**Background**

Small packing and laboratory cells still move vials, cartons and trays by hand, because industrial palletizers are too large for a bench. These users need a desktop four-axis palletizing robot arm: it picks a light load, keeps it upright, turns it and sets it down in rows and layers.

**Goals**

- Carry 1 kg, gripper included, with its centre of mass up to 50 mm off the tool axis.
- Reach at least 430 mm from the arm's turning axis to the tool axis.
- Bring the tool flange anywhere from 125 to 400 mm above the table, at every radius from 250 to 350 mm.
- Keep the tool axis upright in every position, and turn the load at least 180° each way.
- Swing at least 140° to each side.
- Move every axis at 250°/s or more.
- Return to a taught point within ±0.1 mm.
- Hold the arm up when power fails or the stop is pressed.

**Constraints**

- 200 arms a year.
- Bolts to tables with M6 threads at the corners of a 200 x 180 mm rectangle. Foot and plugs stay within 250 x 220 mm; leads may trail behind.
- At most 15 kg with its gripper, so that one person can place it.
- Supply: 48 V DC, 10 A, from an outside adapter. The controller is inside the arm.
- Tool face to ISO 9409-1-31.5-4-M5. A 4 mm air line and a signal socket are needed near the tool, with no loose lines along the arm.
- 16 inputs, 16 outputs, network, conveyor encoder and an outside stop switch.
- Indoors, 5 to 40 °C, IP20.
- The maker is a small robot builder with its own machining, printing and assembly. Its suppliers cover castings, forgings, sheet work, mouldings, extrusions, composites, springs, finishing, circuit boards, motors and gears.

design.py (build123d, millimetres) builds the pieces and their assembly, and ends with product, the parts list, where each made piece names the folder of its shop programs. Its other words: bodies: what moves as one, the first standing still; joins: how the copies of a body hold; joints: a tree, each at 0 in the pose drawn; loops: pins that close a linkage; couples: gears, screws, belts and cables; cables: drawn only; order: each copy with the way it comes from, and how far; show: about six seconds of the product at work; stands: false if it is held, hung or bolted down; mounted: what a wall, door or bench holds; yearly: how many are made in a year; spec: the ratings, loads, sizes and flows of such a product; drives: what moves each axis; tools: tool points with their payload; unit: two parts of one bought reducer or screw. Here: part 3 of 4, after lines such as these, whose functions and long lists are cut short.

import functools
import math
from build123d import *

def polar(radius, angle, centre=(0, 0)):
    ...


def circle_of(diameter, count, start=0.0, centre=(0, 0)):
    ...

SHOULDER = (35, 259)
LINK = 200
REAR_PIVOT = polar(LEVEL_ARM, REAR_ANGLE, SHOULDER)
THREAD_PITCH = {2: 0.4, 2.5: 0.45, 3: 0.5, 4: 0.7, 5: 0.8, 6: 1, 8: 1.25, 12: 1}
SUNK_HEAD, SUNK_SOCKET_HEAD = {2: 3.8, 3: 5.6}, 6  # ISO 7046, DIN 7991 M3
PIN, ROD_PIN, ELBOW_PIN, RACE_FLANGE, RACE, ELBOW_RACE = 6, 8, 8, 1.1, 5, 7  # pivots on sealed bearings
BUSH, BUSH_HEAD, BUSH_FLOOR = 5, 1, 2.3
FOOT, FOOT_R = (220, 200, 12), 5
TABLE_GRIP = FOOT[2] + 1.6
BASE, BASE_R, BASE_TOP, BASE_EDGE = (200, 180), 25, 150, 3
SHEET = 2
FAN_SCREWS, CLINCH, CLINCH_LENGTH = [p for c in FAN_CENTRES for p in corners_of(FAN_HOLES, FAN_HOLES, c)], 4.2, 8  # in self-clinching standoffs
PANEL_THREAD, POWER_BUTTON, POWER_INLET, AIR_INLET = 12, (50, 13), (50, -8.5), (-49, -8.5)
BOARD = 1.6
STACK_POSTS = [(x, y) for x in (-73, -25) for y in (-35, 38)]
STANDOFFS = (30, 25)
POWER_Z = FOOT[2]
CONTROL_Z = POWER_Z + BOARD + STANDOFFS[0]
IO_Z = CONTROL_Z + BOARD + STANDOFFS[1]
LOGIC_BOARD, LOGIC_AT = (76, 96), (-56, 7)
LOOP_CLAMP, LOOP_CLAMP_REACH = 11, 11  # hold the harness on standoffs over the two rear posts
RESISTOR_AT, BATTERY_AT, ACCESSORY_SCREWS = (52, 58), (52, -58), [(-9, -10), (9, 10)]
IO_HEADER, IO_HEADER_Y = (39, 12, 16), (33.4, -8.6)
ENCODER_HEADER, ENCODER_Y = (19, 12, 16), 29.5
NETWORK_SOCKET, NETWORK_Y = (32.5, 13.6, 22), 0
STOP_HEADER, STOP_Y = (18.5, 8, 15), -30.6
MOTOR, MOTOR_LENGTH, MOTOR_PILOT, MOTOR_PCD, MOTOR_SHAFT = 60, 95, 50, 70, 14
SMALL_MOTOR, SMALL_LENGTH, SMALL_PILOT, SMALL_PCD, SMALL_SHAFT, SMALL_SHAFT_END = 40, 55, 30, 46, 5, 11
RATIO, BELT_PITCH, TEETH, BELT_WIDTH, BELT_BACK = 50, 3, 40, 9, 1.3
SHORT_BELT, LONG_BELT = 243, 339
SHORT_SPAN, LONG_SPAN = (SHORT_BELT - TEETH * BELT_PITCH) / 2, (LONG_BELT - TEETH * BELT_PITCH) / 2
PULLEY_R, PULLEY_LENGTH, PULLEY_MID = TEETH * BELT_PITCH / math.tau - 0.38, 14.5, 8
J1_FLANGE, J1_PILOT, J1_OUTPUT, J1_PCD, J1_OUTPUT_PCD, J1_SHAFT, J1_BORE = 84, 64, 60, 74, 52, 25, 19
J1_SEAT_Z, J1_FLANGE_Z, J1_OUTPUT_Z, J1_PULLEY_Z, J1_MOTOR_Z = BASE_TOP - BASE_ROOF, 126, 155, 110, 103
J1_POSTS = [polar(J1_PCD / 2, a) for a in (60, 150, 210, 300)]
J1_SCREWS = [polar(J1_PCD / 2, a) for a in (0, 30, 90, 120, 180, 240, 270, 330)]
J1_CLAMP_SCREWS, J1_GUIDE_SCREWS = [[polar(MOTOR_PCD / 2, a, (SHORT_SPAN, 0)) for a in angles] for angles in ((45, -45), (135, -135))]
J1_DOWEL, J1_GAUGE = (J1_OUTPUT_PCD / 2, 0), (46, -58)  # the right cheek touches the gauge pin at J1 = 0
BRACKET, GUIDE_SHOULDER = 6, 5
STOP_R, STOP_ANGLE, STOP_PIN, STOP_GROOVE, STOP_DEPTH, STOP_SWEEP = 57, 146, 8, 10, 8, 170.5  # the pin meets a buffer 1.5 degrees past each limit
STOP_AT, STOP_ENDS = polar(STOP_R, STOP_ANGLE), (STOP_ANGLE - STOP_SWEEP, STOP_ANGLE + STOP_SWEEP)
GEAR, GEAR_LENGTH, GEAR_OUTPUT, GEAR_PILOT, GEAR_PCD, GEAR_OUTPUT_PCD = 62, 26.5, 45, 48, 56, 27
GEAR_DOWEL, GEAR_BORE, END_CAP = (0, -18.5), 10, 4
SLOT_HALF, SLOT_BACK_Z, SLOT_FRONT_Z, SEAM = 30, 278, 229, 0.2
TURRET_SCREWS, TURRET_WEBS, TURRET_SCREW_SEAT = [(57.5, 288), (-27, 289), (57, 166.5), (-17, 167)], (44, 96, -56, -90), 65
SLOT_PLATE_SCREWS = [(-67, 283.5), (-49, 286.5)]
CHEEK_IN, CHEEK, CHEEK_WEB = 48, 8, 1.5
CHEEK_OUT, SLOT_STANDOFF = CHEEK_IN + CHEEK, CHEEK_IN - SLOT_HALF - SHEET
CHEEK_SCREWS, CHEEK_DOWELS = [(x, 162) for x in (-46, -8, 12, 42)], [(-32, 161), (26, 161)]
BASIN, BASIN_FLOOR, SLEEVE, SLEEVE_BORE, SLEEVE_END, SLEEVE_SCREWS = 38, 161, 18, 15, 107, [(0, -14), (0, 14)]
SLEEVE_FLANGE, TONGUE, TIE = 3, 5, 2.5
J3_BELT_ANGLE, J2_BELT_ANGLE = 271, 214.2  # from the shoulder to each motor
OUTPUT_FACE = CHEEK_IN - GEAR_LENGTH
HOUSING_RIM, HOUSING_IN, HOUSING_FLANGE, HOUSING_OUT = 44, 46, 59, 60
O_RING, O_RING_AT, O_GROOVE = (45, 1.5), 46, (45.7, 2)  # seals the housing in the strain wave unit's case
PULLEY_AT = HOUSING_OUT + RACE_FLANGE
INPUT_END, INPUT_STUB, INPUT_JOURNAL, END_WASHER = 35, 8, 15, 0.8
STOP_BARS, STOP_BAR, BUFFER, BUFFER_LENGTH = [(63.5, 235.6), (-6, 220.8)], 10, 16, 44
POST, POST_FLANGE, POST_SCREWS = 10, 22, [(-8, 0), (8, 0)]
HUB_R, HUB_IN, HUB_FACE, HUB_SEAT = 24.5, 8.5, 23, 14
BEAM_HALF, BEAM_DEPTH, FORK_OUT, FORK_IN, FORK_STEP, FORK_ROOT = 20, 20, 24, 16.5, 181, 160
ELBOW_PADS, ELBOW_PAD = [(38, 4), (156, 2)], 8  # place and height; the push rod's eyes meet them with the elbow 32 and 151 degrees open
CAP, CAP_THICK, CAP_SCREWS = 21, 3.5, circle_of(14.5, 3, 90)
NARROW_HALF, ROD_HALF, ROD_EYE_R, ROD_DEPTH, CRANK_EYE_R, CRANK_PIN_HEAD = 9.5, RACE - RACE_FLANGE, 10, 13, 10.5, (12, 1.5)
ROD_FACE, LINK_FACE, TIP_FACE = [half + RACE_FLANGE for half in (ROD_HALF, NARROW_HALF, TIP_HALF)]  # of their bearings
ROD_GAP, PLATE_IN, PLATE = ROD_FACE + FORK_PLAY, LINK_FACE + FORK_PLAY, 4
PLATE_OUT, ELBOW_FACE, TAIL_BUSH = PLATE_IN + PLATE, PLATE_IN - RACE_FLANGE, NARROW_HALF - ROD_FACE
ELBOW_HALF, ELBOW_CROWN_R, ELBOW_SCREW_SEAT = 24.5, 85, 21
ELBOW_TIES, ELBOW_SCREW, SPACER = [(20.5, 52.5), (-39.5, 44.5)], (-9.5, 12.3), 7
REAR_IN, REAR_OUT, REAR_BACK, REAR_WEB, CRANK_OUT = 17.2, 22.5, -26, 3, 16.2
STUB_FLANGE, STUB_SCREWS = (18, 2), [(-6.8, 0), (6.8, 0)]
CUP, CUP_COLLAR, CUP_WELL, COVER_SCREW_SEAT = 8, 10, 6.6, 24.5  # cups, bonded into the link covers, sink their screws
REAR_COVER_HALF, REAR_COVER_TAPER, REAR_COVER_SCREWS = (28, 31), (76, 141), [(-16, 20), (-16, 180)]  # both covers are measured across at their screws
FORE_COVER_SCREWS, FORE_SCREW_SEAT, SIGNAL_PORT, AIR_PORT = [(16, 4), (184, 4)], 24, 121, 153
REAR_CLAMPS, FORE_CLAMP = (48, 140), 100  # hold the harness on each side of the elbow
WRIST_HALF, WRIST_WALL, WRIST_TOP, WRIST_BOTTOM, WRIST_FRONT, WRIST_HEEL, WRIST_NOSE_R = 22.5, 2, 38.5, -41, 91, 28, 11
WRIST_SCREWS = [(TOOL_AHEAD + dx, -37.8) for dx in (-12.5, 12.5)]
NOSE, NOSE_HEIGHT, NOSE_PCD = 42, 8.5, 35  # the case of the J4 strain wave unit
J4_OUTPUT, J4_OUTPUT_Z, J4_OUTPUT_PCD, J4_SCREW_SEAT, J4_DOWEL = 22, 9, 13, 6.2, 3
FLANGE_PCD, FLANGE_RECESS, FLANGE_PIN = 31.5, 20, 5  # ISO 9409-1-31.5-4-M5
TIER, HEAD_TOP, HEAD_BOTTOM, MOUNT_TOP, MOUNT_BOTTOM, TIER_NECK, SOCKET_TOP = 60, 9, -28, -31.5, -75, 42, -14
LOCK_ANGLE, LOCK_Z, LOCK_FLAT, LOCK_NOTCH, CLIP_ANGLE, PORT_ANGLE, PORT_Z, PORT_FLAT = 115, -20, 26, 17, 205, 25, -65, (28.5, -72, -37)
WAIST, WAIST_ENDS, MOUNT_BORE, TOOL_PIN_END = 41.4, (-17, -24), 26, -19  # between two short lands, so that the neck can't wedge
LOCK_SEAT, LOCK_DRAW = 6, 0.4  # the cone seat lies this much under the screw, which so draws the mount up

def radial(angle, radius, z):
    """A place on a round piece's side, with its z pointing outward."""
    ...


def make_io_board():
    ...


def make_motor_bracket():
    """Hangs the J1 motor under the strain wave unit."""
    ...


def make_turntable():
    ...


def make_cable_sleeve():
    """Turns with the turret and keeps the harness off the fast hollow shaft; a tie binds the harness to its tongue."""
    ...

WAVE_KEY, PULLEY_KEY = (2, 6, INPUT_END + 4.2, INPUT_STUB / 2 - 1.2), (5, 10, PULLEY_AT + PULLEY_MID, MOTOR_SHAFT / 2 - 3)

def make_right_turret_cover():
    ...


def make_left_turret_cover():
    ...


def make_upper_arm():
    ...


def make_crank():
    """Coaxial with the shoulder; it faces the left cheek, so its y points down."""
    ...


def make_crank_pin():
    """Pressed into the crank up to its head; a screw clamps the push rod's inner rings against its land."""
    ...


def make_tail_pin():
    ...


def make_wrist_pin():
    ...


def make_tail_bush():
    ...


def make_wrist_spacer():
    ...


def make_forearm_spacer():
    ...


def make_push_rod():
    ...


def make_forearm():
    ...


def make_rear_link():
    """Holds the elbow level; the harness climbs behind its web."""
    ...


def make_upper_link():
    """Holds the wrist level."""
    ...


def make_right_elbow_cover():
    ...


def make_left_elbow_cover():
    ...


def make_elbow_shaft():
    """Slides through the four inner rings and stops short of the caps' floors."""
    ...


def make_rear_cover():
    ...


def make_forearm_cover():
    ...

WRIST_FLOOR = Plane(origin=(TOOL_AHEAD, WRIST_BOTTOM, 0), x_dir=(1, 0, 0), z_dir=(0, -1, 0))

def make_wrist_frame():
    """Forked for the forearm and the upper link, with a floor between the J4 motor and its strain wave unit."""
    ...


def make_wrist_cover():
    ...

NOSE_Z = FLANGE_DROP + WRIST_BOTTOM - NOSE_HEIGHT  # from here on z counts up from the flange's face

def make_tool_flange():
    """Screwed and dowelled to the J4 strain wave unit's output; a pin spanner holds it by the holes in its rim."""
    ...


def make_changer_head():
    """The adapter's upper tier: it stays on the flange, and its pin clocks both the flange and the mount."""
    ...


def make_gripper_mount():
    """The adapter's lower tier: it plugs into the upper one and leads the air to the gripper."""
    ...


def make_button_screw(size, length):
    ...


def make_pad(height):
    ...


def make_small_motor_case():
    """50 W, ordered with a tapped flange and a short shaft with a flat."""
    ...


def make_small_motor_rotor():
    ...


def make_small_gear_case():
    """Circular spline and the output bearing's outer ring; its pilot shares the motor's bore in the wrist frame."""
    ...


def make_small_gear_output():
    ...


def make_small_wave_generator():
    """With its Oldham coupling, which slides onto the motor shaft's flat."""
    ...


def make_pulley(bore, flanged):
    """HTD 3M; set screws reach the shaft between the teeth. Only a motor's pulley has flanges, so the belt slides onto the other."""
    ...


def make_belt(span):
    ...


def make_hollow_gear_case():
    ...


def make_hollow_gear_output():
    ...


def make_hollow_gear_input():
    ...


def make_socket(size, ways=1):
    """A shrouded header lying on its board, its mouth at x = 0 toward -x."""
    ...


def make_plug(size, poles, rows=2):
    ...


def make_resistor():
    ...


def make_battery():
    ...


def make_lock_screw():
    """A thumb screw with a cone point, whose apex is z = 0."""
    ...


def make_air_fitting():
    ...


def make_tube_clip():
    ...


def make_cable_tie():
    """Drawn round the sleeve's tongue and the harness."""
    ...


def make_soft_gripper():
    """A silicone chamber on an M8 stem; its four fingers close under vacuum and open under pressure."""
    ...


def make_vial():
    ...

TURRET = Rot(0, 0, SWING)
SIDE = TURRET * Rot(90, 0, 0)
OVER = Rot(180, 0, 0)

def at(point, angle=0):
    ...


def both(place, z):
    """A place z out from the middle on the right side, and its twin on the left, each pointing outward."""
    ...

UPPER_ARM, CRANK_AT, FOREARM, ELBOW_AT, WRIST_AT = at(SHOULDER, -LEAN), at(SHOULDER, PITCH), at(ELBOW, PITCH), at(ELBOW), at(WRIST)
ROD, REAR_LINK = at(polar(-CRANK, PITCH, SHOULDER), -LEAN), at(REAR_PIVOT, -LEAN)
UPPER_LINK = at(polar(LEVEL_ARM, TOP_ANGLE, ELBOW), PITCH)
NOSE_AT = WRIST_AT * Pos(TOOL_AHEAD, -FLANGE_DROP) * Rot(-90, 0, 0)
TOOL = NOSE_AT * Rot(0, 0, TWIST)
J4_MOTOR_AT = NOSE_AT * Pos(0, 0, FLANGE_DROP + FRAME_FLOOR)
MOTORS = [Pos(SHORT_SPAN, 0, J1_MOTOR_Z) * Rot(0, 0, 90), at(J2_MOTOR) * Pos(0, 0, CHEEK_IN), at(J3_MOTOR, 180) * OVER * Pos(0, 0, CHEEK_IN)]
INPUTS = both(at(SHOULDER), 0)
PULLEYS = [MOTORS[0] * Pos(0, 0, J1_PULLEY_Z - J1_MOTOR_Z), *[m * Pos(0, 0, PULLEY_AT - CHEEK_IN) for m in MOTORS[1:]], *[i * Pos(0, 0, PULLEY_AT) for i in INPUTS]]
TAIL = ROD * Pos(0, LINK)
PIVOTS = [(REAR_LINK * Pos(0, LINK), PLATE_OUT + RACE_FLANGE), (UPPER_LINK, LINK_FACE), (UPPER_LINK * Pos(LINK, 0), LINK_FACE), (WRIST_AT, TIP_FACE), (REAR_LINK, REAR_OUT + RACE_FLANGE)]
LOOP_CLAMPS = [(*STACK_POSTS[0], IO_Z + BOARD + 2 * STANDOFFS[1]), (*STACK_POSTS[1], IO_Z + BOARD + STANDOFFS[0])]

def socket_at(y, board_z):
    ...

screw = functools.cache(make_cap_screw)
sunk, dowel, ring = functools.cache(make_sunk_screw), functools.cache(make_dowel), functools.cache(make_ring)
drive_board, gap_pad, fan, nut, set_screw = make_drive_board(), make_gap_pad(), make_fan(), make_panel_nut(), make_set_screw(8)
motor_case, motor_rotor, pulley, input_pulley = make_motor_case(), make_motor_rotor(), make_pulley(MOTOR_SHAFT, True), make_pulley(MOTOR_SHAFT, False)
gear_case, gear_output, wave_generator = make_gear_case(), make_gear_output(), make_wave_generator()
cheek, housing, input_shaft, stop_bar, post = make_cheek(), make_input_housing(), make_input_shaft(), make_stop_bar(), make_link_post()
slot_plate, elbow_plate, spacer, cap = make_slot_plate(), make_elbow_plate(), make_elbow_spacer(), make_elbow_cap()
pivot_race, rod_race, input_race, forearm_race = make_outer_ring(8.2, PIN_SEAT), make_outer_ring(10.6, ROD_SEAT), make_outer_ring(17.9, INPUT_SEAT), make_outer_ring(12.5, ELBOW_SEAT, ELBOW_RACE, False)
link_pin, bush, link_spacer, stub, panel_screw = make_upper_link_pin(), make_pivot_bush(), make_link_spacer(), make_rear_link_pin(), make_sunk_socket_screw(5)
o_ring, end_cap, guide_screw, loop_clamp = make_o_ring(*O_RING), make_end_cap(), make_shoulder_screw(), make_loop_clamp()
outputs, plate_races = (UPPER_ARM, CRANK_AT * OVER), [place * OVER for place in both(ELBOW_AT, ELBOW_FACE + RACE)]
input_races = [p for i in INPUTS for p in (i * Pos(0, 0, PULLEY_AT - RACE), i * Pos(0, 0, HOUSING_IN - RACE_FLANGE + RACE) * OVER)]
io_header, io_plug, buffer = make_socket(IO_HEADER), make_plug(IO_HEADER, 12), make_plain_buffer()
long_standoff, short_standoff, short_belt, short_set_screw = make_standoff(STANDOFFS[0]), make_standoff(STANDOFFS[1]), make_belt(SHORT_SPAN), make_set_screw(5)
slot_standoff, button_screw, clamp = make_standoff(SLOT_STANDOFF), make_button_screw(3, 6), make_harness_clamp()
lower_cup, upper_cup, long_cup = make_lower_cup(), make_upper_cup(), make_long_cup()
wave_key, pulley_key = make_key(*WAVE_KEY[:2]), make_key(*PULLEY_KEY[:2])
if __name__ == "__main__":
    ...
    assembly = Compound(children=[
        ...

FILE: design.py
        Pos(*LOGIC_AT, IO_Z) * make_io_board(),  # IO board-1
        *[Pos(*p) * long_standoff for p in [(*p, POWER_Z + BOARD) for p in STACK_POSTS] + [(*STACK_POSTS[1], IO_Z + BOARD)]],  # Lower standoff
        *[Pos(*p) * short_standoff for p in [(*p, CONTROL_Z + BOARD) for p in STACK_POSTS] + [(*STACK_POSTS[0], IO_Z + BOARD + k * STANDOFFS[1]) for k in (0, 1)]],  # Upper standoff
        *[Pos(*p) * loop_clamp for p in LOOP_CLAMPS],  # Loop clamp
        *[Pos(x, y, z + BOARD) * screw(3, 6) for x, y, z in LOOP_CLAMPS + [(*p, IO_Z) for p in STACK_POSTS[2:]]],  # Board screw
        *[socket_at(y, IO_Z) * io_header for y in IO_HEADER_Y],  # IO header
        *[socket_at(y, IO_Z) * io_plug for y in IO_HEADER_Y],  # IO plug
        socket_at(ENCODER_Y, CONTROL_Z) * make_socket(ENCODER_HEADER),  # Conveyor header-1
        socket_at(ENCODER_Y, CONTROL_Z) * make_plug(ENCODER_HEADER, 4),  # Conveyor plug-1
        socket_at(NETWORK_Y, CONTROL_Z) * make_socket(NETWORK_SOCKET, 2),  # Network socket-1
        socket_at(STOP_Y, CONTROL_Z) * make_socket(STOP_HEADER),  # Stop header-1
        socket_at(STOP_Y, CONTROL_Z) * make_plug(STOP_HEADER, 2, 1),  # Stop plug-1
        Pos(*RESISTOR_AT, FOOT[2]) * make_resistor(),  # Braking resistor-1
        Pos(*BATTERY_AT, FOOT[2]) * make_battery(),  # Encoder battery-1
        *[Pos(x + dx, y + dy, FOOT[2] + 2) * screw(3, 8) for x, y in (RESISTOR_AT, BATTERY_AT) for dx, dy in ACCESSORY_SCREWS],  # Accessory screw
        Location() * make_hollow_gear_case(),  # J1 gear case-1
        TURRET * make_hollow_gear_output(),  # J1 gear output-1
        Location() * make_hollow_gear_input(),  # J1 wave generator-1
        *[Pos(*p, BASE_TOP - 3.4) * screw(3, 12) for p in J1_SCREWS],  # J1 case screw
        Pos(0, 0, J1_PULLEY_Z) * make_pulley(J1_SHAFT, False),  # Hollow pulley-1
        *[radial(a, J1_SHAFT / 2 + 4.5, J1_PULLEY_Z + PULLEY_MID) * short_set_screw for a in (90, 180)],  # Hollow pulley screw
        Pos(0, 0, J1_MOTOR_Z) * make_motor_bracket(),  # Motor bracket-1
        *[Pos(*p, J1_MOTOR_Z) * OVER * screw(3, 30) for p in J1_POSTS],  # Bracket screw
        *[m * motor_case for m in MOTORS],  # Servo motor
        *[m * motor_rotor for m in MOTORS],  # Servo rotor
        *[Pos(*p, J1_MOTOR_Z + BRACKET) * screw(4, 12) for p in J1_CLAMP_SCREWS],  # J1 motor screw
        *[Pos(*p, J1_MOTOR_Z) * guide_screw for p in J1_GUIDE_SCREWS],  # J1 guide screw
        *[m * Pos(*p, CHEEK) * screw(4, 14) for m in MOTORS[1:] for p in circle_of(MOTOR_PCD, 4, 45)],  # Motor screw
        *[p * pulley for p in PULLEYS[:3]],  # Pulley
        *[p * input_pulley for p in PULLEYS[3:]],  # Input pulley
        *[p * radial(0, MOTOR_SHAFT / 2 + 10, PULLEY_MID) * set_screw for p in PULLEYS],  # Pulley screw
        *[place * short_belt for place in (Pos(0, 0, J1_PULLEY_Z + PULLEY_MID), at(SHOULDER, J3_BELT_ANGLE) * Pos(0, 0, -PULLEY_AT - PULLEY_MID))],  # Short belt
        at(SHOULDER, J2_BELT_ANGLE) * Pos(0, 0, PULLEY_AT + PULLEY_MID) * make_belt(LONG_SPAN),  # Long belt-1
        *[Pos(*polar(STOP_R, a), BASE_TOP - STOP_DEPTH) * buffer for a in STOP_ENDS],  # J1 buffer
        TURRET * make_turntable(),  # Turntable-1
        TURRET * Pos(*STOP_AT, BASE_TOP - STOP_DEPTH + 1) * dowel(STOP_PIN, 22),  # Stop pin-1
        TURRET * Pos(*J1_DOWEL, J1_OUTPUT_Z - 4) * dowel(3, 10),  # Turntable dowel-1
        *[TURRET * Pos(*p, BASIN_FLOOR) * screw(3, 12) for p in circle_of(J1_OUTPUT_PCD, 12, 15)],  # Turntable screw
        TURRET * Pos(0, 0, BASIN_FLOOR) * make_cable_sleeve(),  # Cable sleeve-1
        *[TURRET * Pos(*p, BASIN_FLOOR + SLEEVE_FLANGE) * screw(3, 8) for p in SLEEVE_SCREWS],  # Sleeve screw
        TURRET * Pos(0, 0, BASIN_FLOOR + SLEEVE_FLANGE + 1) * make_cable_tie(),  # Cable tie-1
        *[SIDE * Pos(0, 0, z) * cheek for z in (CHEEK_IN, -CHEEK_OUT)],  # Cheek
        *[place * dowel(4, 14) for p in CHEEK_DOWELS for place in both(at(p), CHEEK_IN - 7.5)],  # Cheek dowel
        *[place * screw(3, 14) for p in CHEEK_SCREWS for place in both(at(p), CHEEK_OUT)],  # Cheek screw
        *[place * screw(4, 14) for p in STOP_BARS for place in both(at(p), CHEEK_OUT)],  # Stop bar screw
        *[at(p) * stop_bar for p in STOP_BARS],  # Stop bar
        *[at(p) * Pos(0, 0, -BUFFER_LENGTH / 2) * ring(STOP_BAR - 0.2, BUFFER, BUFFER_LENGTH) for p in STOP_BARS],  # Arm buffer
        *[i * Pos(0, 0, OUTPUT_FACE) * gear_case for i in INPUTS],  # Gear case
        *[place * Pos(0, 0, OUTPUT_FACE) * gear_output for place in outputs],  # Gear output
        *[place * Pos(0, 0, OUTPUT_FACE) * end_cap for place in outputs],  # End cap seal
        *[i * Pos(0, 0, OUTPUT_FACE) * wave_generator for i in INPUTS],  # Wave generator
        *[i * housing for i in INPUTS],  # Input housing
        *[i * Pos(0, 0, O_RING_AT) * o_ring for i in INPUTS],  # Housing O-ring
        *[i * Pos(*p, HOUSING_FLANGE) * screw(3, 16) for i in INPUTS for p in circle_of(GEAR_PCD, 8, 22.5)],  # Gear case screw
        *[i * input_shaft for i in INPUTS],  # Input shaft
        *[i * Pos(WAVE_KEY[3], 0, WAVE_KEY[2]) * wave_key for i in INPUTS],  # Wave key
        *[i * Pos(PULLEY_KEY[3], 0, PULLEY_KEY[2]) * pulley_key for i in INPUTS],  # Pulley key
        *[i * Pos(0, 0, INPUT_END - END_WASHER) * ring(3.2, 9, END_WASHER) for i in INPUTS],  # Input washer
        *[i * Pos(0, 0, INPUT_END - END_WASHER) * OVER * screw(3, 6) for i in INPUTS],  # Input screw
        *[place * input_race for place in input_races],  # Input bearing outer
        *[place * ring(INPUT_JOURNAL, 17.9, RACE) for place in input_races],  # Input bearing inner
        *[place * Pos(*p, HUB_SEAT) * OVER * screw(4, 16) for place in outputs for p in circle_of(GEAR_OUTPUT_PCD, 8, 22.5)],  # Output screw
        *[place * Pos(*GEAR_DOWEL, OUTPUT_FACE - 8) * dowel(4, 12) for place in outputs],  # Output dowel
        *[place * post for place in both(at(REAR_PIVOT), 0)],  # Link post
        *[place * Pos(*p) * screw(3, 10) for place in both(at(REAR_PIVOT), CHEEK_OUT + 3) for p in POST_SCREWS],  # Post screw
        SIDE * make_right_turret_cover(),  # Right turret cover-1
        SIDE * make_left_turret_cover(),  # Left turret cover-1
        *[place * screw(3, 16) for p in TURRET_SCREWS for place in both(at(p), TURRET_SCREW_SEAT)],  # Turret cover screw
        *[SIDE * Pos(0, 0, z) * slot_plate for z in (SLOT_HALF, -SLOT_HALF - SHEET)],  # Slot plate
        *[place * OVER * slot_standoff for p in SLOT_PLATE_SCREWS for place in both(at(p), CHEEK_IN)],  # Slot standoff
        *[place * OVER * button_screw for p in SLOT_PLATE_SCREWS for place in both(at(p), SLOT_HALF)],  # Slot plate screw
        UPPER_ARM * make_upper_arm(),  # Upper arm-1
        UPPER_ARM * Pos(-BEAM_DEPTH / 2, ELBOW_PADS[0][0]) * Rot(0, 90, 0) * make_pad(ELBOW_PADS[0][1]),  # Folding pad-1
        UPPER_ARM * Pos(-BEAM_DEPTH / 2, ELBOW_PADS[1][0]) * Rot(0, 90, 0) * make_pad(ELBOW_PADS[1][1]),  # Stretching pad-1
        CRANK_AT * OVER * make_crank(),  # Crank-1
        ROD * make_push_rod(),  # Push rod-1
        ROD * make_crank_pin(),  # Crank pin-1
        ROD * Pos(0, 0, ROD_FACE) * make_button_screw(5, 8),  # Crank pin screw-1
        *[place * rod_race for eye in (ROD, TAIL) for place in both(eye, 0)],  # Rod bearing outer
        *[place * ring(ROD_PIN, 10.6, RACE) for eye in (ROD, TAIL) for place in both(eye, 0)],  # Rod bearing inner
        FOREARM * make_forearm(),  # Forearm-1
        TAIL * make_tail_pin(),  # Tail pin-1
        TAIL * OVER * Pos(0, 0, ROD_FACE) * make_tail_bush(),  # Tail bush-1
        REAR_LINK * make_rear_link(),  # Rear link-1
        *[REAR_LINK * Pos(0, LINK) * Rot(turn, 0, 0) * stub for turn in (0, 180)],  # Rear link pin
        *[place * screw(2, 6) for x, y in STUB_SCREWS for place in both(REAR_LINK * Pos(x, LINK + y), REAR_OUT + STUB_FLANGE[1])],  # Stub screw
        UPPER_LINK * make_upper_link(),  # Upper link-1
        *[place * Rot(-90, 0, 0) * clamp for place in (*[REAR_LINK * Pos(REAR_BACK, y) * Rot(0, 0, 90) for y in REAR_CLAMPS], UPPER_LINK * Pos(FORE_CLAMP, 0))],  # Harness clamp
        *[place * link_pin for place, _ in PIVOTS[1:3]],  # Upper link pin
        *[place * link_spacer for place, _ in PIVOTS[1:3]],  # Link spacer
        WRIST_AT * make_wrist_pin(),  # Wrist pin-1
        WRIST_AT * make_wrist_spacer(),  # Wrist spacer-1
        *[place * OVER * Pos(0, 0, face) * bush for place, face in PIVOTS[1:4]],  # Pivot bush
        *[place * OVER * Pos(0, 0, seat + BUSH_HEAD) * sunk(3, 8) for place, seat in [(place, face + BUSH) for place, face in PIVOTS[1:4]] + [(TAIL, NARROW_HALF)]],  # Pivot screw
        *[place * pivot_race for pivot, z in PIVOTS for place in both(pivot, z - RACE)],  # Pivot bearing outer
        *[place * ring(PIN, 8.2, RACE) for pivot, z in PIVOTS for place in both(pivot, z - RACE)],  # Pivot bearing inner
        *[place * forearm_race for place in both(ELBOW_AT, ELBOW_FACE - ELBOW_RACE)],  # Forearm bearing outer
        *[place * ring(ELBOW_PIN, 12.5, ELBOW_RACE) for place in both(ELBOW_AT, ELBOW_FACE - ELBOW_RACE)],  # Forearm bearing inner
        ELBOW_AT * make_forearm_spacer(),  # Forearm spacer-1
        *[place * rod_race for place in plate_races],  # Elbow bearing outer
        *[place * ring(ELBOW_PIN, 10.6, RACE) for place in plate_races],  # Elbow bearing inner
        ELBOW_AT * make_elbow_shaft(),  # Elbow shaft-1
        *[UPPER_ARM * Pos(0, LINK) * Rot(0, turn, 0) * Pos(0, 0, FORK_OUT) * cap for turn in (0, 180)],  # Elbow cap
        *[place * sunk(3, 10) for place in both(ELBOW_AT, FORK_OUT + CAP_THICK)],  # Shaft screw
        *[place * screw(2, 6) for x, y in CAP_SCREWS for place in both(UPPER_ARM * Pos(x, LINK + y), FORK_OUT + CAP_THICK - 2.1)],  # Cap screw
        *[ELBOW_AT * Pos(0, 0, z) * elbow_plate for z in (PLATE_IN, -PLATE_OUT)],  # Elbow plate
        *[ELBOW_AT * Pos(*p) * spacer for p in ELBOW_TIES],  # Elbow spacer
        ELBOW_AT * make_right_elbow_cover(),  # Right elbow cover-1
        ELBOW_AT * make_left_elbow_cover(),  # Left elbow cover-1
        *[place * screw(3, 16) for p in ELBOW_TIES for place in both(ELBOW_AT * Pos(*p), ELBOW_SCREW_SEAT)],  # Elbow tie screw
        *[place * screw(3, 10) for place in both(ELBOW_AT * Pos(*ELBOW_SCREW), ELBOW_SCREW_SEAT)],  # Elbow cover screw
        REAR_LINK * make_rear_cover(),  # Rear cover-1
        *[place * lower_cup for place in both(REAR_LINK * Pos(*REAR_COVER_SCREWS[0]), 0)],  # Lower cup
        *[place * upper_cup for place in both(REAR_LINK * Pos(*REAR_COVER_SCREWS[1]), 0)],  # Upper cup
        *[place * screw(3, 8) for p in REAR_COVER_SCREWS for place in both(REAR_LINK * Pos(*p), COVER_SCREW_SEAT)],  # Rear cover screw
        UPPER_LINK * make_forearm_cover(),  # Forearm cover-1
        *[place * long_cup for p in FORE_COVER_SCREWS for place in both(UPPER_LINK * Pos(*p), 0)],  # Long cup
        *[place * screw(3, 20) for p in FORE_COVER_SCREWS for place in both(UPPER_LINK * Pos(*p), FORE_SCREW_SEAT)],  # Forearm cover screw
        WRIST_AT * make_wrist_frame(),  # Wrist frame-1
        WRIST_AT * make_wrist_cover(),  # Wrist cover-1
        *[place * sunk(2, 6) for p in WRIST_SCREWS for place in both(WRIST_AT * Pos(*p), WRIST_HALF)],  # Wrist cover screw

        J4_MOTOR_AT * Rot(0, 180, 0) * make_small_motor_case(),  # J4 motor-1
        J4_MOTOR_AT * Rot(0, 180, 0) * make_small_motor_rotor(),  # J4 rotor-1
        *[WRIST_AT * Location(WRIST_FLOOR) * Pos(*p) * sunk(3, 16) for p in circle_of(SMALL_PCD, 4, 45)],  # J4 motor screw
        NOSE_AT * make_small_gear_case(),  # J4 gear case-1
        TOOL * make_small_gear_output(),  # J4 gear output-1
        NOSE_AT * make_small_wave_generator(),  # J4 wave generator-1
        *[NOSE_AT * Pos(*p, NOSE_Z + 4) * OVER * screw(2.5, 10) for p in circle_of(NOSE_PCD, 4)],  # Housing screw
        TOOL * make_tool_flange(),  # Tool flange-1
        TOOL * Pos(J4_OUTPUT_PCD / 2, 0, J4_OUTPUT_Z - 5) * dowel(J4_DOWEL, 8),  # Flange dowel-1
        *[TOOL * Pos(*p, J4_SCREW_SEAT) * OVER * screw(3, 8) for p in circle_of(J4_OUTPUT_PCD, 4, 45)],  # Flange screw
        TOOL * make_changer_head(),  # Changer head-1
        TOOL * Pos(FLANGE_PCD / 2, 0, TOOL_PIN_END) * dowel(FLANGE_PIN, 24),  # Tool pin-1
        *[TOOL * Pos(*p, SOCKET_TOP + 5.5) * OVER * screw(5, 16) for p in circle_of(FLANGE_PCD, 4, 45)],  # Tool screw
        TOOL * radial(LOCK_ANGLE, (WAIST - LOCK_SEAT) / 2 + LOCK_DRAW, LOCK_Z) * make_lock_screw(),  # Lock screw-1
        TOOL * Rot(0, 0, CLIP_ANGLE) * Pos(0, 0, 1) * make_tube_clip(),  # Tube clip-1
        TOOL * Rot(0, 0, PORT_ANGLE) * make_gripper_mount(),  # Gripper mount-1
        TOOL * radial(PORT_ANGLE, PORT_FLAT[0], PORT_Z) * make_air_fitting(),  # Air fitting-1
        TOOL * make_soft_gripper(),  # Soft gripper-1
        TOOL * make_vial(),  # Vial-1
    ])


# ---- The product
def spot(place, *point):
    return [round(v, 3) for v in (place * Pos(*point)).position]


def way(place, *direction):
    return [round(a - b, 5) for a, b in zip((place * Pos(*direction)).position, place.position)]


def some(name, *numbers):
    return [f"{name}-{n}" for n in numbers]


def every(name, count, first=1):
    return some(name, *range(first, first + count))


def made(folder, material, finish, **more):
    return {"folder": folder, "material": material, "finish": finish, **more}


def bought(name, finish, material, grams, threads=(), **more):
    return {"bought": name, "finish": finish, "material": material, "grams": grams, **({"threads": list(threads)} if threads else {}), **more}


def thread(size, start, end, male=False):
    return {"male": male, "d": size, "pitch": THREAD_PITCH[size], "from": list(start), "to": list(end)}


def threads_down(size, points, top, depth):
    return [thread(size, (*p, top), (*p, top - depth)) for p in points]


def cap_screw(size, length, finish="blackened steel"):
    return {"bought": f"ISO4762 M{size}x{length}", "finish": finish}


def sunk_screw(size, length, finish="stainless steel"):
    return bought(f"ISO 7046 M{size}x{length} countersunk cross-recess screw", finish, "stainless steel 304", round(size * size * length / 150, 2), [thread(size, (0, 0, (size - SUNK_HEAD[size]) / 2), (0, 0, -length), True)])


def fitting(name, depth, grams, finish="chrome"):
    return bought(name, finish, "brass", grams, [thread(PANEL_THREAD, (0, 0, 0), (0, 0, -depth), True)])


def pulley_threads(bore, angles):
    return [thread(4, (*polar(PULLEY_R, a), PULLEY_MID), (*polar(bore / 2, a), PULLEY_MID)) for a in angles]


def hinge(name, parent, child, place, limits=None):
    return {"name": name, "type": "hinge", "on": parent, "moves": child, "at": spot(place, 0, 0, 0), "axis": way(place, 0, 0, 1), **({"range": limits} if limits else {})}


def loop(first, second, place):
    return {"between": [first, second], "at": spot(place, 0, 0, 0), "axis": way(place, 0, 0, 1)}


def put(copies, toward=None, travel=40):
    copies = [copies] if isinstance(copies, str) else copies
    return {"put": copies, "from": toward, "travel": travel} if toward else {"put": copies}


def group(name, *steps):
    return {"group": name, "steps": list(steps)}


ALLOY, SHEET_ALLOY, PIN_STEEL, SHAFT_STEEL = "aluminium 6061-T6", "aluminium 5052-H32", "stainless steel 303", "alloy steel 42CrMo4"
SATIN, ORANGE, GREY, BLACK = "aluminium", "#d4582a anodised aluminium", "#474c51 anodised aluminium", "#1c1c1e anodised aluminium"
MOULDED, GREY_PAINT, SILVER = "#474c51 plastic", "#474c51 paint", "#e6e8ec paint"
SERVO = "servo motor 200 W 48 V, 0.64 N m, 3000 rpm, with 0.64 N m brake and 17-bit absolute encoder"
SMALL_SERVO = "servo motor 50 W 48 V, 0.16 N m, 3000 rpm, with 17-bit absolute encoder"
HOLLOW_GEAR = "strain wave reducer SHD-17-50-2UH, hollow shaft, with crossed roller bearing"
FLAT_GEAR = "strain wave reducer CSD-17-50-2UH with crossed roller bearing"
SMALL_GEAR = "strain wave reducer size 8, 50:1, flat unit with output bearing and Oldham coupling"
F688 = ("F688-2RS flanged ball bearing 8x16x5", 3.2, 1.2)
RACES = {"Pivot": ("F686-2RS flanged ball bearing 6x13x5", 2.2, 0.8), "Rod": F688, "Elbow": F688, "Input": ("F6802-2RS C3 flanged ball bearing 15x24x5", 5.5, 2.5)}  # C3, since both its rings are pressed

PIECES = {
    "Foot plate": made("foot_plate", ALLOY, SATIN),
    "Base shell": made("base_shell", ALLOY, SATIN),
    "Fan plate": made("fan_plate", SHEET_ALLOY, SATIN),
    "Connector panel": made("connector_panel", SHEET_ALLOY, SATIN),
    "Heat spreader": made("heat_spreader", ALLOY, SATIN),
    "Drive board": made("drive_board", "FR4", "green plastic"),
    "Power board": made("power_board", "FR4", "green plastic"),
    "Controller board": made("controller_board", "FR4", "green plastic"),
    "IO board": made("io_board", "FR4", "green plastic"),
    "Motor bracket": made("motor_bracket", ALLOY, SATIN),
    "Turntable": made("turntable", ALLOY, SATIN),
    "Cable sleeve": made("cable_sleeve", "acetal (POM)", "white plastic"),
    "Cheek": made("cheek", ALLOY, SATIN),
    "Stop bar": made("stop_bar", SHAFT_STEEL, "blackened steel"),
    "Input housing": made("input_housing", ALLOY, SATIN),
    "Input shaft": made("input_shaft", SHAFT_STEEL, "blackened steel"),
    "Link post": made("link_post", PIN_STEEL, "stainless steel"),
    "Right turret cover": made("right_turret_cover", "ABS", MOULDED),
    "Left turret cover": made("left_turret_cover", "ABS", MOULDED),
    "Slot plate": made("slot_plate", SHEET_ALLOY, GREY_PAINT),
    "Upper arm": made("upper_arm", ALLOY, ORANGE),
    "Crank": made("crank", ALLOY, ORANGE),
    "Push rod": made("push_rod", ALLOY, ORANGE),
    "Crank pin": made("crank_pin", SHAFT_STEEL, "blackened steel"),
    "Tail pin": made("tail_pin", PIN_STEEL, "stainless steel"),
    "Tail bush": made("tail_bush", PIN_STEEL, "stainless steel"),
    "Upper link pin": made("upper_link_pin", PIN_STEEL, "stainless steel"),
    "Wrist pin": made("wrist_pin", PIN_STEEL, "stainless steel"),
    "Pivot bush": made("pivot_bush", PIN_STEEL, "stainless steel"),
    "Rear link pin": made("rear_link_pin", PIN_STEEL, "stainless steel"),
    "Link spacer": made("link_spacer", ALLOY, SATIN),
    "Wrist spacer": made("wrist_spacer", ALLOY, SATIN),
    "Forearm spacer": made("forearm_spacer", ALLOY, SATIN),
    "Forearm": made("forearm", ALLOY, ORANGE),
    "Rear link": made("rear_link", ALLOY, SATIN),
    "Upper link": made("upper_link", ALLOY, SATIN),
    "Elbow shaft": made("elbow_shaft", PIN_STEEL, "stainless steel"),
    "Elbow cap": made("elbow_cap", ALLOY, SATIN),
    "Elbow plate": made("elbow_plate", ALLOY, SATIN),
    "Elbow spacer": made("elbow_spacer", ALLOY, GREY),
    "Right elbow cover": made("right_elbow_cover", ALLOY, GREY),
    "Left elbow cover": made("left_elbow_cover", ALLOY, GREY),
    "Rear cover": made("rear_cover", "ABS", SILVER),
    "Forearm cover": made("forearm_cover", "ABS", SILVER),
    "Lower cup": made("lower_cup", ALLOY, SATIN),
    "Upper cup": made("upper_cup", ALLOY, SATIN),
    "Long cup": made("long_cup", ALLOY, SATIN),
    "Wrist frame": made("wrist_frame", ALLOY, GREY),
    "Wrist cover": made("wrist_cover", "PA12", GREY_PAINT),
    "Tool flange": made("tool_flange", ALLOY, SATIN),
    "Changer head": made("changer_head", ALLOY, BLACK),
    "Gripper mount": made("gripper_mount", ALLOY, BLACK),
    "Servo motor": bought(SERVO, "black paint", "aluminium", 900, threads_down(4, circle_of(MOTOR_PCD, 4, 45), 0, 8)),
    "Servo rotor": bought(SERVO, "steel", "steel", 220),
    "J4 motor": bought(SMALL_SERVO, "black paint", "aluminium", 250, threads_down(3, circle_of(SMALL_PCD, 4, 45), 0, 7)),
    "J4 rotor": bought(SMALL_SERVO, "steel", "steel", 50),
    "J1 gear case": bought(HOLLOW_GEAR, "steel", "steel", 310, threads_down(3, J1_SCREWS + J1_POSTS, J1_SEAT_Z, J1_SEAT_Z - J1_FLANGE_Z)),
    "J1 gear output": bought(HOLLOW_GEAR, "steel", "steel", 210, threads_down(3, circle_of(J1_OUTPUT_PCD, 12, 15), J1_OUTPUT_Z, 8)),
    "J1 wave generator": bought(HOLLOW_GEAR, "steel", "steel", 110),
    "Gear case": bought(FLAT_GEAR, "steel", "steel", 240, threads_down(3, circle_of(GEAR_PCD, 8, 22.5), GEAR_LENGTH, 8)),
    "Gear output": bought(FLAT_GEAR, "steel", "steel", 165, threads_down(4, circle_of(GEAR_OUTPUT_PCD, 8, 22.5), 0, -10)),
    "Wave generator": bought(FLAT_GEAR, "steel", "steel", 55),
    "J4 gear case": bought(SMALL_GEAR, "steel", "steel", 52),
    "J4 gear output": bought(SMALL_GEAR, "steel", "steel", 26, threads_down(3, circle_of(J4_OUTPUT_PCD, 4, 45), J4_OUTPUT_Z, -7)),
    "J4 wave generator": bought(SMALL_GEAR, "steel", "steel", 12),
    "Pulley": bought("flanged toothed pulley HTD 3M, 40 teeth, bore 14 with keyway", SATIN, "aluminium", 33, pulley_threads(MOTOR_SHAFT + 4.6, [0])),
    "Input pulley": bought("toothed pulley HTD 3M, 40 teeth, bore 14 with keyway", SATIN, "aluminium", 30, pulley_threads(MOTOR_SHAFT + 4.6, [0])),
    "Hollow pulley": bought("toothed pulley HTD 3M, 40 teeth, bore 25", SATIN, "aluminium", 19, pulley_threads(J1_SHAFT, [90, 180])),
    "Short belt": bought(f"toothed belt HTD {SHORT_BELT}-3M-{BELT_WIDTH}, 3 mm pitch", "black rubber", "rubber", 6),
    "Long belt": bought(f"toothed belt HTD {LONG_BELT}-3M-{BELT_WIDTH}, 3 mm pitch", "black rubber", "rubber", 8),
    **{f"{name} bearing {ring}": bought(kind, "steel", "bearing steel 100Cr6", grams) for name, (kind, *masses) in RACES.items() for ring, grams in zip(("outer", "inner"), masses)},
    "Forearm bearing outer": {"bought": "BEARING 608"},
    "Forearm bearing inner": {"bought": "BEARING 608"},
    "Housing O-ring": {"bought": f"ORING {O_RING[0]}x{O_RING[1]}"},
    "End cap seal": bought(f"end cap seal {GEAR_BORE}x{END_CAP}, NBR", "black rubber", "rubber", 0.4),
    "Folding pad": {"bought": f"FOOT {ELBOW_PAD}x{ELBOW_PADS[0][1]}"},
    "Stretching pad": {"bought": f"FOOT {ELBOW_PAD}x{ELBOW_PADS[1][1]}"},
    "Wave key": bought("parallel key DIN 6885 A 2x2x6", "steel", "steel", 0.2),
    "Input washer": bought("large washer ISO 7093 3.2x9x0.8", "steel", "steel", 0.35),
    "Pulley key": bought("parallel key DIN 6885 A 5x5x10", "steel", "steel", 1.8),
    "J1 guide screw": bought("shoulder screw 5x6 M4", "blackened steel", "steel", 3, [thread(4, (0, 0, 0), (0, 0, -6.5), True)]),
    "Stop pin": bought("hardened dowel pin ISO 8734 8x22", "steel", "bearing steel 100Cr6", 8.5),
    **{name: {"bought": f"ISO2338 {size}"} for name, size in (("Base dowel", "3x8"), ("Turntable dowel", "3x10"), ("Cheek dowel", "4x14"), ("Output dowel", "4x12"), ("Flange dowel", "3x8"), ("Tool pin", "5x24"))},
    # All screws in the gears, pulleys, shafts, links and tool go in with medium thread lock
    **{name: cap_screw(*size) for name, size in (
        ("Foot screw", (4, 16)), ("Fan screw", (3, 8)), ("Spreader screw", (3, 12)), ("Drive screw", (3, 6)), ("Board screw", (3, 6)),
        ("Accessory screw", (3, 8)), ("J1 case screw", (3, 12)), ("Bracket screw", (3, 30)), ("J1 motor screw", (4, 12)), ("Motor screw", (4, 14)), ("Turntable screw", (3, 12)),
        ("Sleeve screw", (3, 8)), ("Cheek screw", (3, 14)), ("Stop bar screw", (4, 14)), ("Input screw", (3, 6)), ("Gear case screw", (3, 16)), ("Output screw", (4, 16)), ("Post screw", (3, 10)), ("Turret cover screw", (3, 16)),
        ("Cap screw", (2, 6)), ("Elbow tie screw", (3, 16)), ("Elbow cover screw", (3, 10)), ("Rear cover screw", (3, 8, "stainless steel")),
        ("Forearm cover screw", (3, 20, "stainless steel")), ("Stub screw", (2, 6)), ("Housing screw", (2.5, 10)), ("Flange screw", (3, 8)), ("Tool screw", (5, 16)))},
    "Table screw": bought("M6 socket cap screw into the table", "stainless steel", "stainless steel 304", 7, [thread(6, (0, 0, 0), (0, 0, -TABLE_GRIP), True)]),
    "Panel screw": bought("DIN 7991 M3x5 countersunk socket screw", "stainless steel", "stainless steel 304", 0.3, [thread(3, (0, 0, -1.5), (0, 0, -5), True)]),
    "Pivot screw": sunk_screw(3, 8),
    "Shaft screw": sunk_screw(3, 10),
    "J4 motor screw": sunk_screw(3, 16),
    "Wrist cover screw": sunk_screw(2, 6, "blackened steel"),
    "Pulley screw": {"bought": "ISO4026 M4x8"},
    "Crank pin screw": {"bought": "ISO7380 M5x8", "finish": "blackened steel"},
    "Hollow pulley screw": {"bought": "ISO4026 M4x5"},
    "Fan standoff": {"bought": f"STANDOFF M3x{CLINCH_LENGTH}", "finish": "blackened steel"},
    "Table washer": {"bought": "ISO7089 M6"},
    "Slot plate screw": {"bought": "ISO7380 M3x6", "finish": "blackened steel"},
    **{name: bought(f"hexagon standoff M3x{length}, male and female", "brass", "brass", length / 6, [thread(3, (0, 0, 0), (0, 0, -6), True), thread(3, (0, 0, length), (0, 0, length - 7))])
       for name, length in zip(("Lower standoff", "Upper standoff", "Slot standoff"), (*STANDOFFS, SLOT_STANDOFF))},
    "Fan": bought("axial fan 50x50x10, 24 V 1.5 W", "black plastic", "PBT", 18),
    "Thermal pad": bought("thermal gap pad 48x20x0.5, 3 W/mK", "#6d9fd6 plastic", "silicone", 1.5),
    "Braking resistor": bought("braking resistor 20 ohm 25 W in aluminium case", "#c9a227 paint", "aluminium", 14),
    "Encoder battery": bought("encoder backup battery 3.6 V ER14250 in screw-down holder", "black plastic", "ABS", 16),
    "Power button": fitting("latching push button 12 mm, 24 V 2 A", 18, 9),
    "Power inlet": fitting("DC power socket 12 mm, 48 V 10 A", 18, 9),
    "Air union": fitting("bulkhead push-in air union for 4 mm tube", 12, 12),
    "Air elbow": fitting("bulkhead push-in air elbow for 4 mm tube", 10, 14),
    "Signal socket": fitting("M8 signal socket, 4 poles, panel type", 11, 8),
    "Teach button": fitting("momentary push button 12 mm, 24 V 2 A", 13, 7),
    "Panel nut": bought("panel nut M12x1", "chrome", "brass", 1.2, [thread(PANEL_THREAD, (0, 0, 0), (0, 0, -2.5))]),
    "IO header": bought("terminal header 2x12, 2.54 mm pitch", "black plastic", "PA6", 5),
    "IO plug": bought("spring terminal plug 2x12, 2.54 mm pitch", "black plastic", "PA6", 8),
    "Conveyor header": bought("terminal header 2x4, 2.54 mm pitch", "black plastic", "PA6", 2),
    "Conveyor plug": bought("spring terminal plug 2x4, 2.54 mm pitch", "black plastic", "PA6", 3),
    "Network socket": bought("double RJ45 socket with magnetics", "chrome", "brass", 9),
    "Stop header": bought("terminal header 2 poles, 3.81 mm pitch, 8 A", "#3f8f5a plastic", "PA6", 1.5),
    "Stop plug": bought("terminal plug 2 poles, 3.81 mm pitch, 8 A", "#3f8f5a plastic", "PA6", 2.5),
    "Grip cup": bought("recessed pull handle 70x22", "light grey plastic", "ABS", 6),
    "J1 buffer": bought(f"polyurethane buffer {STOP_GROOVE}x{STOP_DEPTH}, 90 Shore A", "black rubber", "rubber", 0.8),
    "Arm buffer": bought(f"polyurethane buffer sleeve {STOP_BAR}x{BUFFER}x{BUFFER_LENGTH}, 90 Shore A", "black rubber", "rubber", 6.5),
    "Lock screw": bought("thumb screw M5x8 with cone point", "blackened steel", "steel", 5, [thread(5, (0, 0, 8.75), (0, 0, 2.5), True)]),
    "Tube clip": bought("adhesive clip for 4 mm tube", "black plastic", "PA6", 1),
    "Harness clamp": bought("adhesive cable clamp, hinged, 22x4.6", "black plastic", "PA6", 1),
    "Loop clamp": bought(f"P-clip {LOOP_CLAMP} mm", "black plastic", "PA6", 1),
    "Cable tie": bought("cable tie 100x2.5", "black plastic", "PA6", 0.2),
    "Air fitting": bought("push-in air fitting M5 for 4 mm tube", "chrome", "brass", 4, [thread(5, (0, 0, 0), (0, 0, -4), True)]),
    "Soft gripper": bought("pneumatic soft gripper, four fingers, on an M8 stem", "#1670dc plastic", "silicone", 42, [thread(8, (0, 0, MOUNT_BOTTOM), (0, 0, MOUNT_BOTTOM + 7), True)]),
    "Vial": bought("glass vial 20 ml", "clear", "glass", 14, prop=True),
}


def pivot(ring, *numbers):
    """Both sides of the small pivots, counted as in PIVOTS."""
    return [f"Pivot {ring}-{2 * n + side}" for n in numbers for side in (1, 2)]


def input_parts(n):
    return [*some("Input shaft", n), *some("Wave generator", n), *some("Wave key", n), *some("Pulley key", n), *some("Input washer", n), *some("Input screw", n),
            *every("Input bearing inner", 2, 2 * n - 1), *some("Input pulley", n), *some("Pulley screw", 3 + n)]


BODIES = {
    "base": ["Foot plate-1"],
    "J1 input": ["J1 wave generator-1", "Hollow pulley-1", *every("Hollow pulley screw", 2)],
    **{f"J{n} rotor": [f"Servo rotor-{n}", f"Pulley-{n}", f"Pulley screw-{n}"] for n in (1, 2, 3)},
    "turret": ["Turntable-1", "J1 gear output-1", "Stop pin-1", "Turntable dowel-1", "Cable sleeve-1", "Cable tie-1", "Right turret cover-1", "Left turret cover-1", "Short belt-2", "Long belt-1", *some("Servo motor", 2, 3), *pivot("bearing inner", 4),
               *[c for name, count in (("Turntable screw", 12), ("Sleeve screw", 2), ("Cheek", 2), ("Cheek dowel", 4), ("Cheek screw", 8), ("Stop bar screw", 4), ("Stop bar", 2), ("Arm buffer", 2), ("Gear case", 2), ("Input housing", 2), ("Housing O-ring", 2),
                                       ("Gear case screw", 16), ("Input bearing outer", 4), ("Motor screw", 8), ("Link post", 2), ("Post screw", 4), ("Turret cover screw", 8), ("Slot plate", 2),
                                       ("Slot standoff", 4), ("Slot plate screw", 4)) for c in every(name, count)]],
    "J2 input": input_parts(1),
    "J3 input": input_parts(2),
    "upper arm": ["Upper arm-1", "Gear output-1", "End cap seal-1", "Output dowel-1", "Folding pad-1", "Stretching pad-1", "Elbow shaft-1", "Forearm spacer-1", *every("Output screw", 8),
                  *every("Elbow cap", 2), *every("Shaft screw", 2), *every("Cap screw", 6), *every("Forearm bearing inner", 2), *every("Elbow bearing inner", 2)],
    "crank": ["Crank-1", "Gear output-2", "End cap seal-2", "Output dowel-2", "Crank pin-1", "Crank pin screw-1", *every("Output screw", 8, 9), *every("Rod bearing inner", 2)],
    "push rod": ["Push rod-1", *every("Rod bearing outer", 4)],
    "forearm": ["Forearm-1", "Tail pin-1", "Tail bush-1", "Pivot screw-4", *every("Rod bearing inner", 2, 3), *every("Forearm bearing outer", 2), *pivot("bearing outer", 3)],
    "rear link": ["Rear link-1", "Rear cover-1", *every("Lower cup", 2), *every("Upper cup", 2), *every("Harness clamp", 2), *every("Rear link pin", 2), *every("Stub screw", 4), *every("Rear cover screw", 4), *pivot("bearing inner", 0), *pivot("bearing outer", 4)],
    "elbow": [*every("Elbow plate", 2), *every("Elbow spacer", 2), "Right elbow cover-1", "Left elbow cover-1", "Upper link pin-1", "Link spacer-1", "Pivot bush-1", "Pivot screw-1",
              *every("Elbow tie screw", 4), *every("Elbow cover screw", 2), *every("Elbow bearing outer", 2), *pivot("bearing outer", 0), *pivot("bearing inner", 1)],
    "upper link": ["Upper link-1", "Forearm cover-1", *every("Long cup", 4), "Harness clamp-3", "Signal socket-1", "Air elbow-1", *some("Panel nut", 4, 5), *every("Forearm cover screw", 4), *pivot("bearing outer", 1, 2)],
    "wrist": ["Wrist frame-1", "Wrist cover-1", "J4 motor-1", "J4 gear case-1", "Teach button-1", "Panel nut-6", "Upper link pin-2", "Link spacer-2", "Wrist pin-1", "Wrist spacer-1",
              *some("Pivot bush", 2, 3), *some("Pivot screw", 2, 3), *every("Wrist cover screw", 4), *every("J4 motor screw", 4), *every("Housing screw", 4), *pivot("bearing inner", 2, 3)],
    "J4 rotor": ["J4 rotor-1", "J4 wave generator-1"],
    "tool": ["Tool flange-1", "J4 gear output-1", "Flange dowel-1", "Changer head-1", "Tool pin-1", "Lock screw-1", "Tube clip-1", "Gripper mount-1", "Air fitting-1", "Soft gripper-1", "Vial-1",
             *every("Flange screw", 4), *every("Tool screw", 4)],
}

PRESSED = [
    ("Foot plate-1", every("Base dowel", 2)), ("Fan plate-1", every("Fan standoff", 8)), ("Turntable-1", ["Stop pin-1", "Turntable dowel-1", *every("Cheek dowel", 4)]),
    ("Upper arm-1", ["Output dowel-1"]), ("Crank-1", ["Output dowel-2", "Crank pin-1"]), ("Push rod-1", every("Rod bearing outer", 4)),
    ("Forearm-1", ["Tail bush-1", *every("Forearm bearing outer", 2), *pivot("bearing outer", 3)]), ("Rear link-1", pivot("bearing outer", 4)), ("Upper link-1", pivot("bearing outer", 1, 2)),
    ("Elbow plate-2", ["Pivot bush-1"]), ("Wrist frame-1", some("Pivot bush", 2, 3)), ("Tool flange-1", ["Flange dowel-1"]), ("Changer head-1", ["Tool pin-1"]),
    *[(f"Elbow plate-{n}", [f"Elbow bearing outer-{n}", f"Pivot bearing outer-{n}"]) for n in (1, 2)],
    *[(f"Input housing-{n}", every("Input bearing outer", 2, 2 * n - 1)) for n in (1, 2)], *[(f"Gear output-{n}", [f"End cap seal-{n}"]) for n in (1, 2)],
    *[(f"Input shaft-{n}", [*every("Input bearing inner", 2, 2 * n - 1), f"Wave key-{n}", f"Pulley key-{n}"]) for n in (1, 2)],
    *[(f"Stop bar-{n}", [f"Arm buffer-{n}"]) for n in (1, 2)], *[(f"IO header-{n}", [f"IO plug-{n}"]) for n in (1, 2)], ("Conveyor header-1", ["Conveyor plug-1"]), ("Stop header-1", ["Stop plug-1"])]
JOINS = [
    *[[copy, host, "press"] for host, copies in PRESSED for copy in copies],
    *[[copy, "IO board-1", "solder"] for copy in every("IO header", 2)],
    *[[copy, "Controller board-1", "solder"] for copy in ("Conveyor header-1", "Network socket-1", "Stop header-1")],
    *[[copy, "Base shell-1", "glue"] for copy in ("Grip cup-1", *every("J1 buffer", 2))],
    *[[copy, "Rear cover-1", "glue"] for copy in every("Lower cup", 2) + every("Upper cup", 2)], *[[copy, "Forearm cover-1", "glue"] for copy in every("Long cup", 4)],
    # The pads, clamps and clip come self-adhesive, and the vial is only gripped while there is vacuum
    *[[copy, "Heat spreader-1", "glue"] for copy in every("Thermal pad", 4)],
    *[[f"Harness clamp-{n}", link, "glue"] for n, link in ((1, "Rear link-1"), (2, "Rear link-1"), (3, "Upper link-1"))],
    *[[copy, "Upper arm-1", "glue"] for copy in ("Folding pad-1", "Stretching pad-1")],
    ["Cable tie-1", "Cable sleeve-1", "tie"], ["Tube clip-1", "Changer head-1", "glue"], ["Vial-1", "Soft gripper-1", "clamp"]]

UP, DOWN, RIGHT, LEFT = [0, 0, 1], [0, 0, -1], way(SIDE, 0, 0, 1), way(SIDE, 0, 0, -1)
AHEAD = way(SIDE, 1, 0, 0)


def each_side(copies, travel=40):
    """Copies listed right, left, right, left go in from their own sides."""
    return [put(copies[::2], RIGHT, travel), put(copies[1::2], LEFT, travel)]


def from_inside(cups, opening):
    """A cover's right and left cup come in through its open side, and go outward into their holes."""
    return [{"put": [cup], "path": [[4 * v for v in inward], [80 * v for v in opening]]} for cup, inward in zip(cups, (LEFT, RIGHT))]


def bearing(name, number, toward, travel=20):
    return put([f"{name} bearing outer-{number}", f"{name} bearing inner-{number}"], toward, travel)


def bearing_pair(name, first, spacer=None):
    """A link's two bearings, each pressed by its outer ring, with their spacer between them."""
    return [bearing(name, first, RIGHT), *([put(spacer, LEFT)] if spacer else []), bearing(name, first + 1, LEFT)]


def pulley_steps(pulley, n, out):
    return [put(pulley, out, 30), put(f"Pulley screw-{n}", way(PULLEYS[n - 1], 1, 0, 0), 15)]


def belt_step(belt):
    """With the motor slack, the belt is looped over its flanged pulley and slid onto the plain one; the motor is then drawn out to tension and its screws are tightened."""
    return {"put": [belt], "in_place": "wound"}


def cheek_steps(n, out, inward, link, belt):
    """One side of the turret, built on the bench."""
    key_way, motor_screws = way(INPUTS[n - 1], 1, 0, 0), every("Motor screw", 4, 4 * n - 3)
    return [
        put(f"Cheek-{n}"), put([f"Gear case-{n}", f"Gear output-{n}", f"Wave generator-{n}"], inward),
        # The inboard bearing is pressed onto the bare shaft by its inner ring, then into the housing by its flange; the outboard one by both rings, with the anvil under collar and housing
        group(f"shaft {n}", put(f"Input shaft-{n}"), bearing("Input", 2 * n, out, 40)),
        group(f"input {n}", put(f"Input housing-{n}"), put(f"@shaft {n}", inward, 50), bearing("Input", 2 * n - 1, out, 30),
              put([f"Wave key-{n}", f"Pulley key-{n}"], key_way, 30), put(f"Housing O-ring-{n}", inward)),
        put(f"@input {n}", out), put(every("Gear case screw", 8, 8 * n - 7), out), put(f"Input washer-{n}", inward), put(f"Input screw-{n}", inward), put(f"End cap seal-{n}", inward),
        put([f"Servo motor-{n + 1}", f"Servo rotor-{n + 1}"], inward, 50), put(motor_screws[::2], out),
        *pulley_steps(f"Pulley-{n + 1}", n + 1, out), *pulley_steps(f"Input pulley-{n}", n + 3, out), belt_step(belt), put(motor_screws[1::2], out),
        link, put("@" + link["group"], inward, 60), put(every("Output screw", 8, 8 * n - 7), inward),
        put(some("Slot standoff", n, n + 2), inward), put(f"Slot plate-{n}", inward), put(some("Slot plate screw", n, n + 2), inward)]


ORDER = [
    put("Foot plate-1"), put(every("Base dowel", 2), UP),
    group("drives", put("Heat spreader-1"),
          *[step for first, out in ((1, [1, 0, 0]), (3, [-1, 0, 0])) for step in (put(every("Thermal pad", 2, first), out), put(every("Drive board", 2, first), out), put(every("Drive screw", 8, 4 * first - 3), out))]),
    put("@drives", UP, 100), put(every("Spreader screw", 3), DOWN),
    put(["Braking resistor-1", "Encoder battery-1"], UP), put(every("Accessory screw", 4), UP),
    put("Power board-1", UP, 100), put(every("Lower standoff", 4), UP),
    group("controller", put("Controller board-1"), put(["Conveyor header-1", "Network socket-1", "Stop header-1"], UP)),
    put("@controller", UP, 80), put(every("Upper standoff", 4), UP),
    group("inputs and outputs", put("IO board-1"), put(every("IO header", 2), UP)),
    put("@inputs and outputs", UP), put(["Lower standoff-5", "Upper standoff-5"], UP), put("Upper standoff-6", UP), put(every("Loop clamp", 2), UP), put(every("Board screw", 4), UP),
    group("shell", put("Base shell-1"), put("Grip cup-1", [0, 1, 0]), put(every("J1 buffer", 2), UP),
          group("J1 drive", put(["J1 gear case-1", "J1 gear output-1", "J1 wave generator-1"]), put("Hollow pulley-1", DOWN),
                *[put(f"Hollow pulley screw-{n}", [*polar(1, a), 0], 15) for n, a in ((1, 90), (2, 180))],
                group("J1 motor", put("Motor bracket-1"), put(["Servo motor-1", "Servo rotor-1"], DOWN), put(every("J1 guide screw", 2), UP), *pulley_steps("Pulley-1", 1, UP)),
                put("@J1 motor", DOWN, 60), belt_step("Short belt-1"), put(every("Bracket screw", 4), DOWN), put(every("J1 motor screw", 2), UP)),
          put("@J1 drive", DOWN, 170), put(every("J1 case screw", 8), UP),
          group("turntable", put("Turntable-1"), put(["Stop pin-1", "Turntable dowel-1"], UP), *each_side(every("Cheek dowel", 4))),
          put("@turntable", UP), put(every("Turntable screw", 12), UP), put("Cable sleeve-1", UP, 80), put(every("Sleeve screw", 2), UP), {"put": ["Cable tie-1"], "in_place": "tied"}),
    # The harness is threaded through the sleeve and tied. With the shell hanging about 130 mm over the foot, its loops are clamped and all leads are plugged in; then the shell comes down
    {"put": ["@shell"], "path": [[0, 0, 4], [-6, 0, 0], [0, 0, 130]]}, put(every("Foot screw", 4), DOWN),
    group("fans", put("Fan plate-1"), put(every("Fan standoff", 8), [0, -1, 0], 20), put(every("Fan", 2), [0, 1, 0]), put(every("Fan screw", 8), [0, 1, 0])),
    put("@fans", [0, -1, 0]), put(every("Panel screw", 4), [0, -1, 0]),
    group("panel", put("Connector panel-1"), put(["Power button-1", "Power inlet-1", "Air union-1"], [-1, 0, 0]), put(every("Panel nut", 3), [1, 0, 0])),
    put("@panel", [-1, 0, 0]), put(every("Panel screw", 4, 5), [-1, 0, 0]), put([*every("IO plug", 2), "Conveyor plug-1", "Stop plug-1"], [-1, 0, 0]),
    group("right cheek", *cheek_steps(1, RIGHT, LEFT, group("upper arm", put("Upper arm-1"), put("Output dowel-1", RIGHT), put(["Folding pad-1", "Stretching pad-1"], way(UPPER_ARM, -1, 0, 0))), "Long belt-1"),
          put(every("Stop bar", 2), LEFT), put(some("Stop bar screw", 1, 3), RIGHT), put(every("Arm buffer", 2), LEFT, 80)),
    put("@right cheek", RIGHT, 120), put(some("Cheek screw", 1, 3, 5, 7), RIGHT),
    group("left cheek", *cheek_steps(2, LEFT, RIGHT, group("crank", put("Crank-1"), put(["Output dowel-2", "Crank pin-1"], LEFT)), "Short belt-2"),
          group("push rod", put("Push rod-1"), *bearing_pair("Rod", 1), *bearing_pair("Rod", 3)), put("@push rod", RIGHT), put("Crank pin screw-1", RIGHT)),
    put("@left cheek", LEFT, 120), put(some("Cheek screw", 2, 4, 6, 8) + some("Stop bar screw", 2, 4), LEFT),
    group("forearm", put("Forearm-1"), *bearing_pair("Forearm", 1, "Forearm spacer-1"), *bearing_pair("Pivot", 7, "Wrist spacer-1"), put("Tail bush-1", LEFT)),
    put("@forearm", way(UPPER_ARM, 0, 1, 0), 60), put("Tail pin-1", RIGHT), put("Pivot screw-4", LEFT),
    group("right plate", put("Elbow plate-1"), bearing("Elbow", 1, LEFT), bearing("Pivot", 1, RIGHT)),
    group("left plate", put("Elbow plate-2"), bearing("Elbow", 2, RIGHT), bearing("Pivot", 2, LEFT), put("Pivot bush-1", LEFT)),
    put("@right plate", UP, 80), put("@left plate", UP, 80), put("Elbow shaft-1", RIGHT, 60),
    *each_side(every("Elbow cap", 2)), *each_side(every("Cap screw", 6)), *each_side(every("Shaft screw", 2)),
    group("upper link", put("Upper link-1"), *bearing_pair("Pivot", 3, "Link spacer-1"), *bearing_pair("Pivot", 5, "Link spacer-2"), put("Harness clamp-3", way(UPPER_LINK, 0, 1, 0))),
    put("@upper link", UP), put("Upper link pin-1", RIGHT), put("Pivot screw-1", LEFT),
    group("rear link", put("Rear link-1"), *bearing_pair("Pivot", 9), put(every("Harness clamp", 2), way(REAR_LINK, -1, 0, 0))),
    put("@rear link", way(REAR_LINK, -1, 0, 0), 60), *each_side(every("Rear link pin", 2)), *each_side(every("Stub screw", 4)),
    *each_side(every("Link post", 2), 50), put(some("Post screw", 1, 2), RIGHT), put(some("Post screw", 3, 4), LEFT),
    put(every("Elbow spacer", 2), UP), *each_side(["Right elbow cover-1", "Left elbow cover-1"]), *each_side(every("Elbow tie screw", 4)), *each_side(every("Elbow cover screw", 2)),
    group("wrist", put("Wrist frame-1"), put(["J4 motor-1", "J4 rotor-1"], UP, 100), put(every("J4 motor screw", 4), DOWN),
          put(["J4 gear case-1", "J4 gear output-1", "J4 wave generator-1"], DOWN), put(every("Housing screw", 4), DOWN),
          group("flange", put("Tool flange-1"), put("Flange dowel-1", UP)), put("@flange", DOWN), put(every("Flange screw", 4), DOWN), put(some("Pivot bush", 2, 3), LEFT)),
    put("@wrist", AHEAD, 80), put(["Upper link pin-2", "Wrist pin-1"], RIGHT, 50), put(some("Pivot screw", 2, 3), LEFT),
    group("wrist cover", put("Wrist cover-1"), put("Teach button-1", UP), put("Panel nut-6", DOWN, 100)),
    put("@wrist cover", UP, 100), *each_side(every("Wrist cover screw", 4)),
    group("forearm cover", put("Forearm cover-1"), *[step for first in (1, 3) for step in from_inside(every("Long cup", 2, first), way(UPPER_LINK, 0, -1, 0))],
          put(["Signal socket-1", "Air elbow-1"], way(UPPER_LINK, 0, 1, 0)), put(some("Panel nut", 4, 5), way(UPPER_LINK, 0, -1, 0), 70)),
